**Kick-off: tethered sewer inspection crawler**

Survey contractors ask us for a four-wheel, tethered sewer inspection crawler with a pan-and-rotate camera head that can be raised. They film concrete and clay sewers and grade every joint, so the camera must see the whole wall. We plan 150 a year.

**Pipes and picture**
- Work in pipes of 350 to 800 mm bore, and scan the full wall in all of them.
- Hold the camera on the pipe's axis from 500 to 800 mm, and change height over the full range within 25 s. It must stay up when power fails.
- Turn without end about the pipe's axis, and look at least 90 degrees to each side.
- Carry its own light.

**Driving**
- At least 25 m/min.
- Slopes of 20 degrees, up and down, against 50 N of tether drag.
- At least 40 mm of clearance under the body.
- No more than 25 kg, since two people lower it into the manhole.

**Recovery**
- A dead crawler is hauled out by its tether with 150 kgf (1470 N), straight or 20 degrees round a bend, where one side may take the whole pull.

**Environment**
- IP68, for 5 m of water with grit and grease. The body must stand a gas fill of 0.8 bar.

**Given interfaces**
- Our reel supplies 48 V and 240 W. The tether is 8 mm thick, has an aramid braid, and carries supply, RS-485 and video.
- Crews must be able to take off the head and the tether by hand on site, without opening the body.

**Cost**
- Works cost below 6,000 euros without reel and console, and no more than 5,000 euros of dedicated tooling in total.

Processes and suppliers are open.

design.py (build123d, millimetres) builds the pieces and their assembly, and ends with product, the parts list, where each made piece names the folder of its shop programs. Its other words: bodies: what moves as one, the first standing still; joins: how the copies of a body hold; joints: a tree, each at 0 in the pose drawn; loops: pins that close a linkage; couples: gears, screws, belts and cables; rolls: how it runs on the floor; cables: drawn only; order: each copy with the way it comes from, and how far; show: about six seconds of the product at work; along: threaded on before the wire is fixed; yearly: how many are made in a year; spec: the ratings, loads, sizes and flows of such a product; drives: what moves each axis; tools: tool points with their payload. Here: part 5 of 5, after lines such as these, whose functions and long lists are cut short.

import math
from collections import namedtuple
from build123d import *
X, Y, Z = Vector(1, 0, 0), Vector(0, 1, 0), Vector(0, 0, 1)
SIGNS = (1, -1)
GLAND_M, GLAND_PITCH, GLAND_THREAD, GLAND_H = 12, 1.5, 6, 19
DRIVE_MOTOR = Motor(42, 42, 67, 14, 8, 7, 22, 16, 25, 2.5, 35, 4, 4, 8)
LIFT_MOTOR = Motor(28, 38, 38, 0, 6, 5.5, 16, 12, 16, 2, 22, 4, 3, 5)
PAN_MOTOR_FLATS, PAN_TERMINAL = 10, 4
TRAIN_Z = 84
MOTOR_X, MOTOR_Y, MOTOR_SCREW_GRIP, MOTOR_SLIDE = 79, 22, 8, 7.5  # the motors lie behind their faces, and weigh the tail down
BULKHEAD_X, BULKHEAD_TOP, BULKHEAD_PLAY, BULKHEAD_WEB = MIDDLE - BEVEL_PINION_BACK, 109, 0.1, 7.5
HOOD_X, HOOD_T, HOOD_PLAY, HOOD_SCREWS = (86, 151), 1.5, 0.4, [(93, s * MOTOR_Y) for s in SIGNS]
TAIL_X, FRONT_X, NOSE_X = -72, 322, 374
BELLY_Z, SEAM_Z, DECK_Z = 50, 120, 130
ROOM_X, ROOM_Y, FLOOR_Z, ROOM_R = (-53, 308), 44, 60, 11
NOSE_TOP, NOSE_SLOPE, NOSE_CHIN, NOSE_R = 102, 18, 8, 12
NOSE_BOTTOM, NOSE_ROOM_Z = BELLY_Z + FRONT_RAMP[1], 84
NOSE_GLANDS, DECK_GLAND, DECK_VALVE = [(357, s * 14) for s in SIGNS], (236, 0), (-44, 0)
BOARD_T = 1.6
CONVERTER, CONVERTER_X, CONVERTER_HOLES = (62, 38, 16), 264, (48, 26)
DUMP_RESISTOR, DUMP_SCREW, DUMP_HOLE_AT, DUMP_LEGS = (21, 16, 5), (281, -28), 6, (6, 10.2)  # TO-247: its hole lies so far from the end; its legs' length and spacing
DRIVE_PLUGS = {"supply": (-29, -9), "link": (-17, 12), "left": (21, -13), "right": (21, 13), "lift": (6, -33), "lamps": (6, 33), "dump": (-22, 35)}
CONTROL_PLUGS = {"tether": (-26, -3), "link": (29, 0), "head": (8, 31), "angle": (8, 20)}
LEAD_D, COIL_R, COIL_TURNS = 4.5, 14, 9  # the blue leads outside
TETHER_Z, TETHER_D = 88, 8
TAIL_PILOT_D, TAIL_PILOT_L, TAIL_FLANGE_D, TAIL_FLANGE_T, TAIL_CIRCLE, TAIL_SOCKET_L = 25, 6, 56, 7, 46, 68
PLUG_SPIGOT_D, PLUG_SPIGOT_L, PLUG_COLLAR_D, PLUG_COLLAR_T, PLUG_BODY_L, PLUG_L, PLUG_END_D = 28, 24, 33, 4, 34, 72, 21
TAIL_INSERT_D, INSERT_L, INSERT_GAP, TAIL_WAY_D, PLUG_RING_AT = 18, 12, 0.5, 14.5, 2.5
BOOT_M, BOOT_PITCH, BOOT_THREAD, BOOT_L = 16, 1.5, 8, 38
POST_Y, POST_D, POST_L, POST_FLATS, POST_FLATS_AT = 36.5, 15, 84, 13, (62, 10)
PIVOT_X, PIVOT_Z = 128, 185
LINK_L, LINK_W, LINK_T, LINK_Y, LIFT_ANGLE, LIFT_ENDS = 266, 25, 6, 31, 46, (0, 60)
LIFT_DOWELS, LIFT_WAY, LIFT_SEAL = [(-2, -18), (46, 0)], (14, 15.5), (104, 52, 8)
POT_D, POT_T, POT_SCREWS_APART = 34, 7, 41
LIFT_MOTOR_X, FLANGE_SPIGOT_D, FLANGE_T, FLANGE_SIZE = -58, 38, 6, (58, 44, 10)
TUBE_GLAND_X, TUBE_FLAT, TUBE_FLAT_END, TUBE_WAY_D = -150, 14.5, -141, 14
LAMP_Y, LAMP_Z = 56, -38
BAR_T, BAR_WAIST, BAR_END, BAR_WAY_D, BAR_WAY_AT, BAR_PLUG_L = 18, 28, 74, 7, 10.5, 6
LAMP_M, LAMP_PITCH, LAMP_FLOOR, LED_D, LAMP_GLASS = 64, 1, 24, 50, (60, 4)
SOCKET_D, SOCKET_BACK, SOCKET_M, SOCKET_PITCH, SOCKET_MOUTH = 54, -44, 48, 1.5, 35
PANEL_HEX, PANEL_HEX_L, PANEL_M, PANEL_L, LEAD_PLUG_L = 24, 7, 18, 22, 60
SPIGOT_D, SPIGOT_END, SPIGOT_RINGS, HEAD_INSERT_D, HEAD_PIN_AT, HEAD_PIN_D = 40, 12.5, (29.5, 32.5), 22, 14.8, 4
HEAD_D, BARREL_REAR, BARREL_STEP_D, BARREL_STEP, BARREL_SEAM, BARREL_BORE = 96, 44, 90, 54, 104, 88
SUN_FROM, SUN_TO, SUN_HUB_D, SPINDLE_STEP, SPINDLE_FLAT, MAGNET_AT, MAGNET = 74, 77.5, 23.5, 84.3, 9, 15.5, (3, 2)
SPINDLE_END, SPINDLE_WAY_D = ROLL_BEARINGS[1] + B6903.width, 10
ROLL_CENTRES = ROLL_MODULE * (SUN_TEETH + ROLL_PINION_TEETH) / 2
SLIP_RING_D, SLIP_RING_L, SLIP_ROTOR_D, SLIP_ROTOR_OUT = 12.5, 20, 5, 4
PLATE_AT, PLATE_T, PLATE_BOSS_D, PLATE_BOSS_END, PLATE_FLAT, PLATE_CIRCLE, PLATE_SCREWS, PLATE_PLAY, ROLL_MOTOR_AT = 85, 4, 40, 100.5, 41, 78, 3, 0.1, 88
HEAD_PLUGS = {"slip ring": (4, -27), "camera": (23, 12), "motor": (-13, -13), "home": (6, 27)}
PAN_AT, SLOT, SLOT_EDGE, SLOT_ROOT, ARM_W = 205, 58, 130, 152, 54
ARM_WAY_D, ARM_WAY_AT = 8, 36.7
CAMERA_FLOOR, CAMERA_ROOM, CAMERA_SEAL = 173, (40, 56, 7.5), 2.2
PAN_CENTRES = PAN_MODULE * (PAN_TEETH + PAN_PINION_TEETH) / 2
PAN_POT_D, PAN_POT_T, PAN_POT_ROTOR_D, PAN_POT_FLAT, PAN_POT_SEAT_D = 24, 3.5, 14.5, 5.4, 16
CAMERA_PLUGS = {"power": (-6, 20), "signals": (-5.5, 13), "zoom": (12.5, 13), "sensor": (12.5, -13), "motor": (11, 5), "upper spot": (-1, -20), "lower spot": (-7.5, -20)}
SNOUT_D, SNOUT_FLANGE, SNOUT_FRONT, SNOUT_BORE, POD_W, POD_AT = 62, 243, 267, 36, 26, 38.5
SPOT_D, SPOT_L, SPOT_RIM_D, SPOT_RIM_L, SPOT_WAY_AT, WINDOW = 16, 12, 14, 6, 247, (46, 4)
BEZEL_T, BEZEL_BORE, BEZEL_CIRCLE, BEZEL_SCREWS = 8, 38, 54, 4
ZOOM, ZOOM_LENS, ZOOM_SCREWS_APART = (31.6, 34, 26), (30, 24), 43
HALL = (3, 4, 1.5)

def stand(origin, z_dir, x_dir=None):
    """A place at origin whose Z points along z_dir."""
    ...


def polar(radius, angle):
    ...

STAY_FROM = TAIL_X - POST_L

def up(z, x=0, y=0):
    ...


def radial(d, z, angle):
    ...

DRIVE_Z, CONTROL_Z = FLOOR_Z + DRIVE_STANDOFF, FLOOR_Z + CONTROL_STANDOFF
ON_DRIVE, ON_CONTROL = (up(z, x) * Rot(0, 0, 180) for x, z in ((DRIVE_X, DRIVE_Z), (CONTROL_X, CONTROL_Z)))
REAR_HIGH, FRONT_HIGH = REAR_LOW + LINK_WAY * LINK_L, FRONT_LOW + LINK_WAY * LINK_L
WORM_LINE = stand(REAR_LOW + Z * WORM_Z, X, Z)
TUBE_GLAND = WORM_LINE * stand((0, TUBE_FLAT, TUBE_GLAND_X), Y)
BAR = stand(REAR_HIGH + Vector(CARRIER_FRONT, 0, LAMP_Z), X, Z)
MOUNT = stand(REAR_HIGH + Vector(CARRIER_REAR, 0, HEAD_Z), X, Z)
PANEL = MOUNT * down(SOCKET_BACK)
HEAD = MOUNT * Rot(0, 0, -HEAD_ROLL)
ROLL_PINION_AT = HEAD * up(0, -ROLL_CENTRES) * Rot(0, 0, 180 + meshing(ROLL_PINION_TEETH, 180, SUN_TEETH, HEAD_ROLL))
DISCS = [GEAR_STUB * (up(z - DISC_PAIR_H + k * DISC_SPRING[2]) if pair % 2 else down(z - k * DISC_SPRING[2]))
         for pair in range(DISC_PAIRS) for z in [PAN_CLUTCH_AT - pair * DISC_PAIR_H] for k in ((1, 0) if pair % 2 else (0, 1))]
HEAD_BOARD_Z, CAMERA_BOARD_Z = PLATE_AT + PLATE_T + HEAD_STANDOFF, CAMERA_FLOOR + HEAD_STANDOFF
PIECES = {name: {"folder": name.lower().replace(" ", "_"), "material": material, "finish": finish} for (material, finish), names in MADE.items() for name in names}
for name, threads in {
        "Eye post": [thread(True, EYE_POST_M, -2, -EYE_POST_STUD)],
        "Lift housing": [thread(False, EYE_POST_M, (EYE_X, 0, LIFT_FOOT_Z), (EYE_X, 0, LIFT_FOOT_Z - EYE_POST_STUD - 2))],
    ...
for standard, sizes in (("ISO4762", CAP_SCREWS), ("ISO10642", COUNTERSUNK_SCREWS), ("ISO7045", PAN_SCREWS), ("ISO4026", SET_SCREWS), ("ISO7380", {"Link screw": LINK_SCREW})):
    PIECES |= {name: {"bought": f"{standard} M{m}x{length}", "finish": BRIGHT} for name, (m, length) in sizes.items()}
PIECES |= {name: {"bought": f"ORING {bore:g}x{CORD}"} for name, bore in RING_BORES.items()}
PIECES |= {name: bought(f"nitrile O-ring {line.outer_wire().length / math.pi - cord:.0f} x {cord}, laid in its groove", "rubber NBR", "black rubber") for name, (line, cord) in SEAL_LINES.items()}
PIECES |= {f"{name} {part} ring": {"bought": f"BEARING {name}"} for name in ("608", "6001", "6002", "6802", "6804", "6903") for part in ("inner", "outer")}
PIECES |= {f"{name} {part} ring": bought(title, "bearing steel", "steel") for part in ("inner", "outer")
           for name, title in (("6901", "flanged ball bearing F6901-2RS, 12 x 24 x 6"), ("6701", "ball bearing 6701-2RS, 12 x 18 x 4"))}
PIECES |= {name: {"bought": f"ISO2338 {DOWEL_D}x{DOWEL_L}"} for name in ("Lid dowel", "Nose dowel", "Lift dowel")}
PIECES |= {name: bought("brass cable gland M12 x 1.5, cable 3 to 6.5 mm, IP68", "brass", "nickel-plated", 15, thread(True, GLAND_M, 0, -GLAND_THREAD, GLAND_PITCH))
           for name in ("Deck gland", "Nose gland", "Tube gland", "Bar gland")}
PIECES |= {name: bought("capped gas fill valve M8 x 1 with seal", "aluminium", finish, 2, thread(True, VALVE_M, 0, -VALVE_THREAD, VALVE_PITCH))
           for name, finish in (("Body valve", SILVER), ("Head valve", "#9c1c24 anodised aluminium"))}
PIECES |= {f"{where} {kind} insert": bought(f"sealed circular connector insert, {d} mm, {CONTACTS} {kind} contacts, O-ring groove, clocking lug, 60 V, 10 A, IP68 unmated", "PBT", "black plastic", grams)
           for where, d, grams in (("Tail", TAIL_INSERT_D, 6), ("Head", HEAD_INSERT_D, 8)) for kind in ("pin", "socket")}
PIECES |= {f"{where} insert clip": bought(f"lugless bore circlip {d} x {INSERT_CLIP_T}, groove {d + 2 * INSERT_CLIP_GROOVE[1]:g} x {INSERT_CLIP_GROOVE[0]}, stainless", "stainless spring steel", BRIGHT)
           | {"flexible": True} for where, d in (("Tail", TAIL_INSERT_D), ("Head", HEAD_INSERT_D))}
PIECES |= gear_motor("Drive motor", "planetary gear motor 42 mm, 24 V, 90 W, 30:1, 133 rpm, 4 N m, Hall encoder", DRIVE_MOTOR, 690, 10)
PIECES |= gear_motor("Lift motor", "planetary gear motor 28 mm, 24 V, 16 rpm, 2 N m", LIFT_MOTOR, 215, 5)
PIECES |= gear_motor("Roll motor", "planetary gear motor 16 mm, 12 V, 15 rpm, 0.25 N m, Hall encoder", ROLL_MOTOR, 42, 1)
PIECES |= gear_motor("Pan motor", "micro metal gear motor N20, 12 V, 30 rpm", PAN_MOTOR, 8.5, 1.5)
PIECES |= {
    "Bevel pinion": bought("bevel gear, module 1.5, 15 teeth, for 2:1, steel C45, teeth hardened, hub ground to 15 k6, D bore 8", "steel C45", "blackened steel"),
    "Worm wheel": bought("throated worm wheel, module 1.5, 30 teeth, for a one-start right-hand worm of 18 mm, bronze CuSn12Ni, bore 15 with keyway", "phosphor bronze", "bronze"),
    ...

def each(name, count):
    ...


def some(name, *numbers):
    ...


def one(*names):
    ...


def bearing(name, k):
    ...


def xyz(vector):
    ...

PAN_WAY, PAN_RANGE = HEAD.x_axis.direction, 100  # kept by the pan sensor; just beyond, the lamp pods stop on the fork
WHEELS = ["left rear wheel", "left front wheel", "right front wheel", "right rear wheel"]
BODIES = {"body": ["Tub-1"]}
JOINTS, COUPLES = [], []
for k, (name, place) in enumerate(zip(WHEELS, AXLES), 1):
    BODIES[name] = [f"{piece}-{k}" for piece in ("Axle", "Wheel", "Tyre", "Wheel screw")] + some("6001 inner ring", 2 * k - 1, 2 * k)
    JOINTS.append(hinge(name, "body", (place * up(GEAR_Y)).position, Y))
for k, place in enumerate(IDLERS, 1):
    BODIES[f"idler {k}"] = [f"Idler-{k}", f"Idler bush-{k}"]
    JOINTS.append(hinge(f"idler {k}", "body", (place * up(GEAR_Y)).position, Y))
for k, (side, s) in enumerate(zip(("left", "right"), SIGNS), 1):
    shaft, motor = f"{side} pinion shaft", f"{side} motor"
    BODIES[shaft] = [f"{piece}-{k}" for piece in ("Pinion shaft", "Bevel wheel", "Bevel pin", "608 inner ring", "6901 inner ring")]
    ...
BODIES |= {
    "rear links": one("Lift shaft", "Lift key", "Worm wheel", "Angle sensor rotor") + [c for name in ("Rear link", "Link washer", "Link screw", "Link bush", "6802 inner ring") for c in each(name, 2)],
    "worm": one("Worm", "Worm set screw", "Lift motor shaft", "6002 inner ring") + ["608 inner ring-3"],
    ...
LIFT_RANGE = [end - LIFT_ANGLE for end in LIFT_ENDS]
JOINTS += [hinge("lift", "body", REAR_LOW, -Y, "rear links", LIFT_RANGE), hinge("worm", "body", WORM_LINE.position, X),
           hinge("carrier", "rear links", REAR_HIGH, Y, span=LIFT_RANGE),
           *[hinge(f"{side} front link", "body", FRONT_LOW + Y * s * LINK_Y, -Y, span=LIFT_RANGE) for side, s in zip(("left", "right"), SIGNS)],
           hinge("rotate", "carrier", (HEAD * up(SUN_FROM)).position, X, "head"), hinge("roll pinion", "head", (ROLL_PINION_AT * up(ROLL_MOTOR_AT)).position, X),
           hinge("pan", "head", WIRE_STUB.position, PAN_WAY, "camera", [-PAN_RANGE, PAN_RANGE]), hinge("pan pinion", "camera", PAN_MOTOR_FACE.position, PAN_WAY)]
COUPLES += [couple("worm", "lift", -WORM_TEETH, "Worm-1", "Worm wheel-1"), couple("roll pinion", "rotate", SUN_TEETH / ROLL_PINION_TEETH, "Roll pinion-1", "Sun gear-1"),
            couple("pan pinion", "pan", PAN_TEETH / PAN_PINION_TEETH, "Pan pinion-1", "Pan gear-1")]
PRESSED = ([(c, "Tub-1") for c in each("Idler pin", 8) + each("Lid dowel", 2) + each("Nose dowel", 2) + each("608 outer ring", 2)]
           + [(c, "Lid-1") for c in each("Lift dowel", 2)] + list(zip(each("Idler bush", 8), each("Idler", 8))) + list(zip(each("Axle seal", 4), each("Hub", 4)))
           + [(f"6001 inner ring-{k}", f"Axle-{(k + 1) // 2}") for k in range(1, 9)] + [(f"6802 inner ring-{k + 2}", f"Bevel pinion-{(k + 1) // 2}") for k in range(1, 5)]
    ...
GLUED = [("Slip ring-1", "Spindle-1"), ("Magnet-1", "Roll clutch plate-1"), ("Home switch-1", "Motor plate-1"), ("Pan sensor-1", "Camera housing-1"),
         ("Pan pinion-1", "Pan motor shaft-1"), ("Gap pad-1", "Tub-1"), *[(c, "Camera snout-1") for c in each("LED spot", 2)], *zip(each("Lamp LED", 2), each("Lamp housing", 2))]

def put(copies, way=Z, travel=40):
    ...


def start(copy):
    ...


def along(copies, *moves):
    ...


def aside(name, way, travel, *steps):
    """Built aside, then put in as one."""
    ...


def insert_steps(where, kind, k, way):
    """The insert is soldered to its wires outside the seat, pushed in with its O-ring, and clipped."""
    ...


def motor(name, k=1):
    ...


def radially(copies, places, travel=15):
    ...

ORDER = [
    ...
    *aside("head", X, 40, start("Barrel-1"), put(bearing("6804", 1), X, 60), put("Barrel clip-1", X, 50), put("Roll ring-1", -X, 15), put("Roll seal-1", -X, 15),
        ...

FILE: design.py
           *aside("motor plate", X, 40, start("Motor plate-1"), put(bearing("6903", 1), X, 15), put("Plate clip-1", X, 10), put("Plate sleeve-1", X, 10),
                  put(motor("Roll motor"), X, 20), put(each("Roll motor screw", 2), -X, 20),
                  put("Roll pinion-1", -X, 15), put("Roll set screw-1", ROLL_PINION_AT.x_axis.direction, 10), put("Home switch-1", -X, 10), put(each("Head standoff", 3), X, 15)),
           put(each("Plate screw", PLATE_SCREWS), X, 30),
           # the slip ring's wires reach out of the spindle's rear, where the insert is soldered to them before it goes in
           put(one("Slip ring", "Slip ring rotor"), X), *insert_steps("Head", "pin", 1, -X), put("Rotor sleeve-1", X, 15), put("Head board-1", X, 50), put(each("Head board screw", 3), X, 15),
           *aside("fork", X, 55, start("Fork-1"), put("Fork ring-1", -X, 10),
                  *aside("camera", X, 80, start("Camera housing-1"), put(bearing("6701", 1), PAN_WAY, 15), put(bearing("6701", 2), -PAN_WAY, 15),
                         *[put([f"Pan ring-{k}", f"Pan V-ring-{k}"], s * PAN_WAY, 10) for k, s in enumerate(SIGNS, 1)],
                         *aside("pan motor", X, 70, start("Pan bracket-1"), put(motor("Pan motor"), PAN_WAY, 25), put(each("Pan motor screw", 2), -PAN_WAY, 15), put("Pan pinion-1", -PAN_WAY, 15)),
                         put(each("Bracket screw", 2) + some("Head standoff", 4, 5), X, 70), put("Camera board-1", X, 60), put(some("Head board screw", 4, 5), X, 60)),
                  *aside("pan gear", X, 70, start("Pan clutch plate-1"), put("Pan gear-1", -PAN_WAY, 10)),
                  *aside("gear stub", -PAN_WAY, 40, start("Gear stub-1"), put("Stub ring-2", PAN_WAY, 25)), put(some("Stub screw", 5, 6, 7, 8), -PAN_WAY, 15),
                  # the springs slide from a rod, through the wire stub's bore, onto the gear stub; the screw is driven home
                  *aside("disc springs", PAN_WAY, 80, start("Disc spring-1"), *[put(c, PAN_WAY, 10) for c in each("Disc spring", len(DISCS))[1:]]),
                  *aside("clutch screw", PAN_WAY, 80, start("Clutch screw-1"), put("Clutch washer-1", -PAN_WAY, 10)),
                  along(one("Pan sensor", "Pan sensor rotor"), PAN_WAY * -2, X * 50),
                  *aside("wire stub", PAN_WAY, 40, start("Wire stub-1"), put(one("Stub flange ring", "Stub ring"), -PAN_WAY, 30)), put(each("Stub screw", 4) + one("Stub plug"), PAN_WAY, 15),
                  along(one("Stub sleeve"), PAN_WAY * -17, X * 50), put("Snout seal-1", X, 10),
                  # the snout's coiled leads are plugged in while it lies beside the housing, and draw themselves in as it closes
                  *aside("snout", X, 40, start("Camera snout-1"), put("Zoom module-1", -X), put(each("Zoom screw", 2), -X), put(each("LED spot", 2) + one("Window ring"), X, 20),
                         put("Snout plug-1", PAN_WAY, 10), put("Snout plug-2", -PAN_WAY, 10), put("Window-1", X, 10), put("Lens bezel-1", X, 10), put(each("Bezel screw", BEZEL_SCREWS), X, 20)),
                  put(each("Cheek", 2), X), put(each("Snout screw", 4), X)),

           *radially(each("Barrel screw", 4), [HEAD * radial(HEAD_D, 0, 45 + 90 * k) for k in range(4)])),
    *[step for n in range(1, 5) for out in [Y if n < 3 else -Y] for step in (*aside(f"wheel {n}", out, 20, start(f"Wheel-{n}"), {"put": [f"Tyre-{n}"], "in_place": "poured"}), put(f"Wheel screw-{n}", out, 20))],
    *aside("plug", -X, 40, start("Plug shell-1"), put("Plug nut-1", -X, 100), put("Tether boot-1", -X, 15), *insert_steps("Tail", "socket", 2, X), put("Plug ring-1", X, 30)),
    put(each("Stay", 2), -X, 12), put("Clamp base-1", -Z, 10), put("Tether cone-1", Z, 20), put("Clamp top-1", Z, 10), put(each("Clamp screw", 4), Z, 30)]


# ================================================================ cables
def spot_in(place, *point):
    return (place * Pos(*point)).position


def way_through(d, bodies, points, bend):
    """Body, point and heading where each corner's arc, of so many diameters, begins and ends."""
    spots = [Vector(p) for p in points]
    bodies = [bodies] * len(spots) if isinstance(bodies, str) else bodies
    ways = [(b - a).normalized() for a, b in zip(spots, spots[1:])]
    marks = [(bodies[0], spots[0], ways[0])]
    for body, here, before, after in zip(bodies[1:], spots[1:], ways, ways[1:]):
        reach = bend * d * math.tan(math.radians(before.get_angle(after)) / 2)
        marks += [(body, here - before * reach, before), (body, here + after * reach, after)]
    return marks + [(bodies[-1], spots[-1], ways[-1])]


def cable(d, finish, marks):
    marks = [mark for mark, after in zip(marks, marks[1:]) if (after[1] - mark[1]).length > 0.5] + marks[-1:]
    return {"d": d, "finish": finish, "through": [[body, xyz(point), xyz(way)] for body, point, way in marks]}


def lead(d, finish, bodies, *points, place=Location(), bend=4):
    return cable(d, finish, way_through(d, bodies, [spot_in(place, *p) for p in points], bend))


def coiled_lead():
    top, foot, first, last = Vector(177, -5, 361), Vector(333, 5, 177), -30, 360 * COIL_TURNS + 200
    coil, rise = stand(top, foot - top, Y), (foot - top).length / (last - first)
    marks = []
    for turn in [*range(first, last - 30, 45), last]:
        (x, y), share = polar(COIL_R, -turn), (turn - first) / (last - first)
        heading = spot_in(coil, y, -x, math.degrees(rise)) - top
        marks.append((("carrier", "rear links", "body")[min(int(3 * share), 2)], spot_in(coil, x, y, rise * (turn - first)), heading.normalized()))
    (_, start_at, start_way), (_, end_at, end_way), plug, gland = marks[0], marks[-1], spot_in(PANEL, 0, 0, LEAD_PLUG_L), Vector(*NOSE_GLANDS[0], NOSE_TOP)
    head_end = way_through(LEAD_D, "carrier", [plug, plug - X * 21, start_at - start_way * 9, start_at], 3.6)
    nose_end = way_through(LEAD_D, "body", [end_at, end_at + end_way * 32, gland + Z * 36, gland - Z * GLAND_THREAD], 3.6)
    return cable(LEAD_D, BLUE, head_end + marks + nose_end)


def coil_marks(body, place, radius, length, first, last):
    """Round the place's Z, from the angle first to the angle last."""
    steps, rise = math.ceil((last - first) / 45), length / math.radians(last - first)
    return [(body, spot_in(place, x, y, length * k / steps), (spot_in(place, -y, x, rise) - place.position).normalized())
            for k in range(steps + 1) for x, y in [polar(radius, first + (last - first) * k / steps)]]


def service_loop(rear, front, radius, turns):
    """Six wires, coiled behind an insert of the head's connector, so that it comes out far enough to be soldered."""
    return cable(2, WHITE, coil_marks("carrier", MOUNT * up(rear), radius, front - rear, 0, 360 * turns))


def snout_lead(d, finish, socket, centre, low, corner, *further):
    """From the camera board through a coil that is heat-set to draw itself in, and stands between the zoom module and the wall; then over corner, and further."""
    def touch(point, way):  # the angle at which the line from point touches the coil, and its length
        x, y = point[0] - centre[0], point[1] - centre[1]
        return math.degrees(math.atan2(y, x) + way * math.acos(SPARE_R / math.hypot(x, y))), math.sqrt(x * x + y * y - SPARE_R**2)

    (first, run_in), (last, run_out) = touch(socket, 1), touch(corner, -1)
    turn = (last - first) % 360 + 360 * SPARE_TURNS
    coil, slope = coil_marks("camera", HEAD * up(low, *centre), SPARE_R, SPARE_L, first, first + turn), SPARE_L / math.radians(turn) / SPARE_R
    before = [spot_in(HEAD, *socket, z) for z in (CAMERA_BOARD_Z + BOARD_T, low - slope * run_in)]
    after = [spot_in(HEAD, *p) for p in ((*corner, low + SPARE_L + slope * run_out), *further)]
    return cable(d, finish, way_through(d, "camera", [*before, coil[0][1]], 3.3) + coil + way_through(d, "camera", [coil[-1][1], *after], 4))


def on_drive(name, z=DRIVE_Z + BOARD_T):
    return tuple(spot_in(ON_DRIVE, *DRIVE_PLUGS[name], z - DRIVE_Z))


def on_control(name, z=CONTROL_Z + BOARD_T):
    return tuple(spot_in(ON_CONTROL, *CONTROL_PLUGS[name], z - CONTROL_Z))


def on_head(name, z=HEAD_BOARD_Z + BOARD_T):
    return *HEAD_PLUGS[name], z


def on_camera(name, z=CAMERA_BOARD_Z + BOARD_T):
    return *CAMERA_PLUGS[name], z


def to_nose(k):
    (x, y), s = NOSE_GLANDS[k], SIGNS[k]
    return (FRONT_X, 3 * s, NOSE_ROOM_Z + 1), (x, y, NOSE_ROOM_Z + 1), (x, y, NOSE_TOP - GLAND_THREAD)


def to_dump(s):
    (x, y, z), leg = on_drive("dump"), (DUMP_SCREW[1] + s * DUMP_LEGS[1] / 2, FLOOR_Z + DUMP_RESISTOR[2] / 2)
    end = DUMP_SCREW[0] + DUMP_HOLE_AT - DUMP_RESISTOR[0] - DUMP_LEGS[0]
    return (x - 2.5 * s, y, z), (x - 2.5 * s, y, 82 + 1.5 * s), (236, y - 1 + 1.5 * s, 82 + 1.5 * s), (250, *leg), (end, *leg)


def to_spot(s, y):
    """Taped along the zoom module, ahead of the pan gear, and on through the snout."""
    return (s * LED_WIRE_X, y, 232 - y), (s * LED_WIRE_X, y, SPOT_WAY_AT), (s * POD_AT, y, SPOT_WAY_AT), (s * POD_AT, y, SNOUT_FRONT - SPOT_L)


BLUE, RED, WHITE, SHEATH = "#2f6fc4 plastic", "red plastic", "white plastic", "black rubber"
INSERT_X, CONVERTER_TOP = TAIL_X - TAIL_SOCKET_L + PLUG_SPIGOT_L + INSERT_GAP + INSERT_L, FLOOR_Z + CONVERTER[2]
ENCODER_X, ENCODER_TOP = MOTOR_X - DRIVE_MOTOR.gearbox - DRIVE_MOTOR.can - DRIVE_MOTOR.encoder / 2, TRAIN_Z + round(0.76 * DRIVE_MOTOR.d) / 2
OVER_HOOD, UNDER_BOARD = BULKHEAD_TOP + HOOD_T + 2, CONTROL_Z - 3
BAR_GLAND_END, TUBE_GLAND_END = spot_in(BAR, 0, 0, GLAND_THREAD), spot_in(TUBE_GLAND, 0, 0, -GLAND_THREAD)
LED_WIRE_X, LED_CORES = ZOOM[0] / 2 + 0.8, ((RED, 0.45), (SHEATH, -0.45))
SPARE_R, SPARE_L, SPARE_TURNS, SPARE_Y = 4.5, 21, 3, (ZOOM[1] + CAMERA_ROOM[1]) / 4  # the coils of the snout's leads, each with 80 or more to spare
CABLES = [
    lead(TETHER_D, SHEATH, "body", (INSERT_X - 2 * INSERT_L - INSERT_GAP, 0, TETHER_Z), (-263, 0, TETHER_Z), (-296, 0, 126), (-405, 0, TETHER_Z), (-497, 0, TETHER_Z), (-600, 0, 40), bend=3.4),
    coiled_lead(),
    lead(LEAD_D, BLUE, "body", TUBE_GLAND_END, TUBE_GLAND_END - Y * 43, (35, -50, DECK_Z + 3), (270, -50, DECK_Z + 2.6), (303, -62, DECK_Z + 2), (329, -62, 124), (329, NOSE_GLANDS[1][1], 124),
         (329, NOSE_GLANDS[1][1], 153), (*NOSE_GLANDS[1], 153), (*NOSE_GLANDS[1], NOSE_TOP - GLAND_THREAD), bend=3.1),  # crosses under the lowered front link, ahead of the lid
    lead(LEAD_D, BLUE, ["carrier"] * 2 + ["rear links"] * 2 + ["body"] * 3, BAR_GLAND_END, BAR_GLAND_END - X * 64, (262, 22, 300), (208, 22, 252), (222, 8, 195), (*DECK_GLAND, 165),
         (*DECK_GLAND, DECK_Z - GLAND_THREAD)),
    # inside the body, where the long leads lie side by side on the gear hood
    lead(3, RED, "body", (INSERT_X, 2, TETHER_Z), (-44, 2, TETHER_Z), (-20, 2, OVER_HOOD), (178, 2, OVER_HOOD), (212, 2, UNDER_BOARD), (CONVERTER_X - 15, 2, UNDER_BOARD),
         (CONVERTER_X - 15, 2, CONVERTER_TOP), bend=3.4),
    lead(2, WHITE, "body", (INSERT_X, -2, TETHER_Z), (-44, -2, TETHER_Z), (-20, -2, OVER_HOOD), (200, -2, OVER_HOOD), (222, 8, OVER_HOOD), (270, 8, OVER_HOOD), on_control("tether", OVER_HOOD),
         on_control("tether")),
    lead(3, RED, "body", (CONVERTER_X - 20, 9, CONVERTER_TOP), (CONVERTER_X - 20, 9, UNDER_BOARD), on_drive("supply", UNDER_BOARD), on_drive("supply"), bend=3.4),
    lead(3, WHITE, "body", on_drive("link"), on_drive("link", 105), on_control("link", 105), on_control("link")),
    *[lead(3, RED, "body", on_drive(side), on_drive(side, OVER_HOOD), (130, s * 8, OVER_HOOD), (40, s * 8, OVER_HOOD), (0, s * MOTOR_Y, OVER_HOOD), (ENCODER_X, s * MOTOR_Y, OVER_HOOD),
           (ENCODER_X, s * MOTOR_Y, ENCODER_TOP)) for side, s in zip(("left", "right"), SIGNS)],
    *[lead(1.6, RED, "body", *to_dump(s)) for s in SIGNS],
    lead(2.5, RED, "body", on_drive("lamps"), on_drive("lamps", 111), (*DECK_GLAND, 111), (*DECK_GLAND, DECK_Z - GLAND_THREAD)),
    lead(2.5, RED, "body", on_drive("lift"), on_drive("lift", NOSE_ROOM_Z + 1), (222, 19, NOSE_ROOM_Z + 1), (265, 19, NOSE_ROOM_Z + 1), (294, -3, NOSE_ROOM_Z + 1), *to_nose(1)),
    lead(2.5, WHITE, "body", on_control("head"), on_control("head", 108), (ROOM_X[1] - 4, 3, 108), (ROOM_X[1] - 4, 3, NOSE_ROOM_Z + 1), *to_nose(0), bend=3.1),
    lead(1.5, WHITE, "body", *[(PIVOT_X + LIFT_WAY[0], LIFT_WAY[1], z) for z in (PIVOT_Z - math.sqrt(POT_D**2 / 4 - LIFT_WAY[0] ** 2), 117)], (175, 8, 117), (256, 8, 117),
         on_control("angle", 117), on_control("angle"), bend=3.2),
    # in the motor tube, the lamp bar and the head
    lead(2, RED, "body", (0, TUBE_FLAT - GLAND_THREAD, TUBE_GLAND_X), (0, 0, TUBE_GLAND_X), (0, 0, LIFT_MOTOR_X - LIFT_MOTOR.gearbox - LIFT_MOTOR.can), place=WORM_LINE),
    *[lead(1.5, RED, "carrier", (0, s, GLAND_THREAD - 1), (0, s, BAR_WAY_AT), (0, s * LAMP_Y, BAR_WAY_AT), (0, s * LAMP_Y, BAR_T + LAMP_FLOOR), place=BAR, bend=3.5) for s in SIGNS],
    service_loop(SOCKET_BACK + BOOT_THREAD, SPIGOT_END - INSERT_GAP - INSERT_L, BOOT_M / 2 - 2, 3),
    service_loop(SPIGOT_END + INSERT_L, SPINDLE_END - SLIP_RING_L, SPINDLE_WAY_D / 2 - 1.5, 2.5),
    lead(2, WHITE, "head", (0, 0, SPINDLE_END + SLIP_ROTOR_OUT), (0, 0, 119), on_head("slip ring", 119), on_head("slip ring"), place=HEAD, bend=3.7),
    lead(1.5, RED, "head", on_head("motor"), on_head("motor", 136), (-ROLL_CENTRES + 4.6, -3.8, 136), place=HEAD),
    lead(1, WHITE, "head", (HALL[0] / 2, MAGNET_AT + 1, PLATE_AT - 1.2), (4, 19, PLATE_AT - 2.5), on_head("home", PLATE_AT - 2.5), on_head("home", HEAD_BOARD_Z), place=HEAD, bend=3.2),
    lead(2.5, WHITE, ["head"] * 8 + ["camera"] * 3, on_head("camera"), on_head("camera", 119), (0, 14, 121), (-6, -10, 124), (22, -12, 127), (ARM_WAY_AT, 0, 133), (ARM_WAY_AT, 0, PAN_AT),
         (8, 0, PAN_AT), on_camera("signals", PAN_AT), on_camera("signals"), place=HEAD, bend=3.1),  # its loop lets the fork come off far enough to unplug it
    lead(1.2, RED, "camera", (2, 7, PAN_AT), (2, 16, PAN_AT - 2), on_camera("power", PAN_AT - 4), on_camera("power"), place=HEAD, bend=3.2),
    snout_lead(1.5, WHITE, CAMERA_PLUGS["zoom"], (4, SPARE_Y), 208, (4 - SPARE_R, ZOOM[1] / 2)),
    lead(1, RED, "camera", on_camera("motor"), on_camera("motor", 198), (9.5, 18, 199), (18, 18, 198), (18, 17, PAN_AT - PAN_CENTRES), (16.5, PAN_TERMINAL + 0.2, PAN_AT - PAN_CENTRES),
         place=HEAD, bend=3),
    lead(1, WHITE, "camera", on_camera("sensor"), on_camera("sensor", 201), (CAMERA_ROOM[0] / 2 - PAN_POT_T, -10, 201), place=HEAD),
    *[snout_lead(0.8, finish, (x + y, side), (middle, -SPARE_Y), 206 - 1.2 * y, (s * LED_WIRE_X, side), *to_spot(s, y))
      for s, (x, side), middle in ((1, CAMERA_PLUGS["upper spot"], 9), (-1, CAMERA_PLUGS["lower spot"], -1.5)) for finish, y in LED_CORES]]

product = {
    "name": "Sewer inspection crawler",
    "yearly": 150,
    "pieces": PIECES,
    "bodies": BODIES,
    "joins": [[*pair, "press"] for pair in PRESSED] + [[*pair, "glue"] for pair in GLUED] + [[f"Tyre-{k}", f"Wheel-{k}", "overmould"] for k in range(1, 5)],
    "joints": JOINTS,
    "loops": [{"between": [f"{side} front link", "carrier"], "at": xyz(FRONT_HIGH + Y * s * LINK_Y), "axis": xyz(Y)} for side, s in zip(("left", "right"), SIGNS)],
    "couples": COUPLES,
    "rolls": {"along": xyz(X), "wheels": [[name, f"Tyre-{k}"] for k, name in enumerate(WHEELS, 1)]},
    "drives": [*[{"joint": f"{side} rear wheel", "by": motor("Drive motor", k), "rated": 7.2, "peak": 10.8, "speed": 400} for k, side in enumerate(("left", "right"), 1)],
               {"joint": "lift", "by": motor("Lift motor"), "rated": 20, "peak": 30, "speed": 3.2, "brake": True},  # no brake is fitted: the worm locks itself
               {"joint": "rotate", "by": motor("Roll motor"), "rated": 0.7, "peak": 1.1, "speed": 30},
               {"joint": "pan", "by": motor("Pan motor"), "rated": 0.4, "peak": 1.1, "speed": 25}],
    "tools": [{"on": "Window-1", "at": xyz(spot_in(HEAD, 0, 0, SNOUT_FRONT)), "payload_kg": 0}],
    # Rails
    #   48 V, 5 A: from the reel, which feeds up to 60 V to make up for 100 m of tether, through the tail connector to the converter and its fuse.
    #     The reel's emergency stop opens it, and so cuts every drive. Each axis moves only while its lever at the console is held.
    #   24 V, 10 A, isolated: from the converter to the drive board's supply plug, and through the link to the control board. The processor holds the sum of the loads to 9.5 A, which draws the reel's 240 W.
    #     Its ground is the tether's screen, which carries no supply current and is the reference of bus and video.
    #     The converter takes nothing back. The drive board's chopper, which lives on this rail alone, switches the dump resistor in at 26.5 V and out at 25.4 V: 70 W, where the wheels'
    #     grip returns 60 W at most. So it also works when the crawler is hauled back dead. The processor reads the rail.
    #   12 V, 1.5 A, for the head alone: from a regulator and a resettable fuse on the control board, through the coiled lead, the head connector and the slip ring, to the head board,
    #     and on to the camera board. The processor reads it behind the fuse, and reports a short.
    #   3.3 V, 1 A: made from the 24 V on the control board for its chips, the sensors and the encoders. The head board makes its own, and the camera board 5 V for the video driver.
    # Loads
    #   Drive motors, 24 V, 3.8 A, limited to 5.7 A: a DRV8874 each on the drive board; one six-core lead each also brings the encoder's signals, which the link passes to the processor.
    #     It ramps starts and stops to 0.5 m/s2, so that the rear wheels stay down.
    #   Dump resistor, 10 Ohm, 2.7 A: MOSFET on the drive board; two wires to the resistor on the floor.
    #   Lift motor, 24 V, 0.3 A, limited to 0.5 A to spare its gears: DRV8871 on the drive board; lead through the right nose gland. The worm holds the lift without power.
    #   Lamps, 24 V, 0.5 A: dimmed by a second DRV8871 on the drive board; lead through the deck gland.
    #   Lift angle sensor: analogue input of the control board; lead through the lid. The body's pressure sensor and the inclinometer sit on that board.
    #   Roll motor, 12 V, limited to 0.27 A: DRV8871 on the head board; its lead also brings the encoder's signals. The home switch, on a lead of its own, zeroes the count at each turn.
    #   Pan motor, 12 V, limited to 0.18 A: DRV8871 on the head board; camera lead and camera board. The pan sensor, an analogue input on the same way, sets the ends of its range.
    #     A head motor whose angle stands still for half a second is switched off. The head's pressure sensor sits on the head board.
    #   Zoom module, 12 V, 0.2 A, and LED spots, 12 V, 0.17 A through a MOSFET on the head board: camera lead, then a plug each on the camera board.
    #   RS-485: one bus from the tether, by a surge clamp, to the control board; a second from there through coiled lead and slip ring to the head board, so that a flooded head
    #     leaves the crawler under control. The head comes off, so that bus has a surge clamp at its plug on both boards. Video: balanced by the camera board's driver, then back the same way.
    "cables": CABLES,
    "order": ORDER,
    "show": [{"move": {"roll": 240}, "seconds": 1.2}, {"light": True, "seconds": 0.3}, {"move": {"lift": LIFT_RANGE[1]}, "seconds": 0.8}, {"move": {"pan": 80}, "seconds": 0.8},
             {"move": {"rotate": 360}, "seconds": 1.6}, {"move": {"pan": 0, "lift": -16}, "seconds": 1.2}, {"move": {"roll": 0, "lift": 0}, "seconds": 1.2}],
    "spec": {"grams": 20000,
             "volts": 48, "watts": 240, "ip": 68,
             # hauled back by its tether with 150 kgf, straight or 20 degrees round a bend, and filled with gas
             "loads": [*[{"on": c, "newtons": 735, "way": xyz(-X)} for c in each("Tow post", 2)],
                       {"on": "Tow post-1", "newtons": 1470, "way": xyz(polar(1, 200)), "at": [STAY_FROM, POST_Y, TETHER_Z]}, {"in": "Tub-1", "bar": 0.8}]},
}
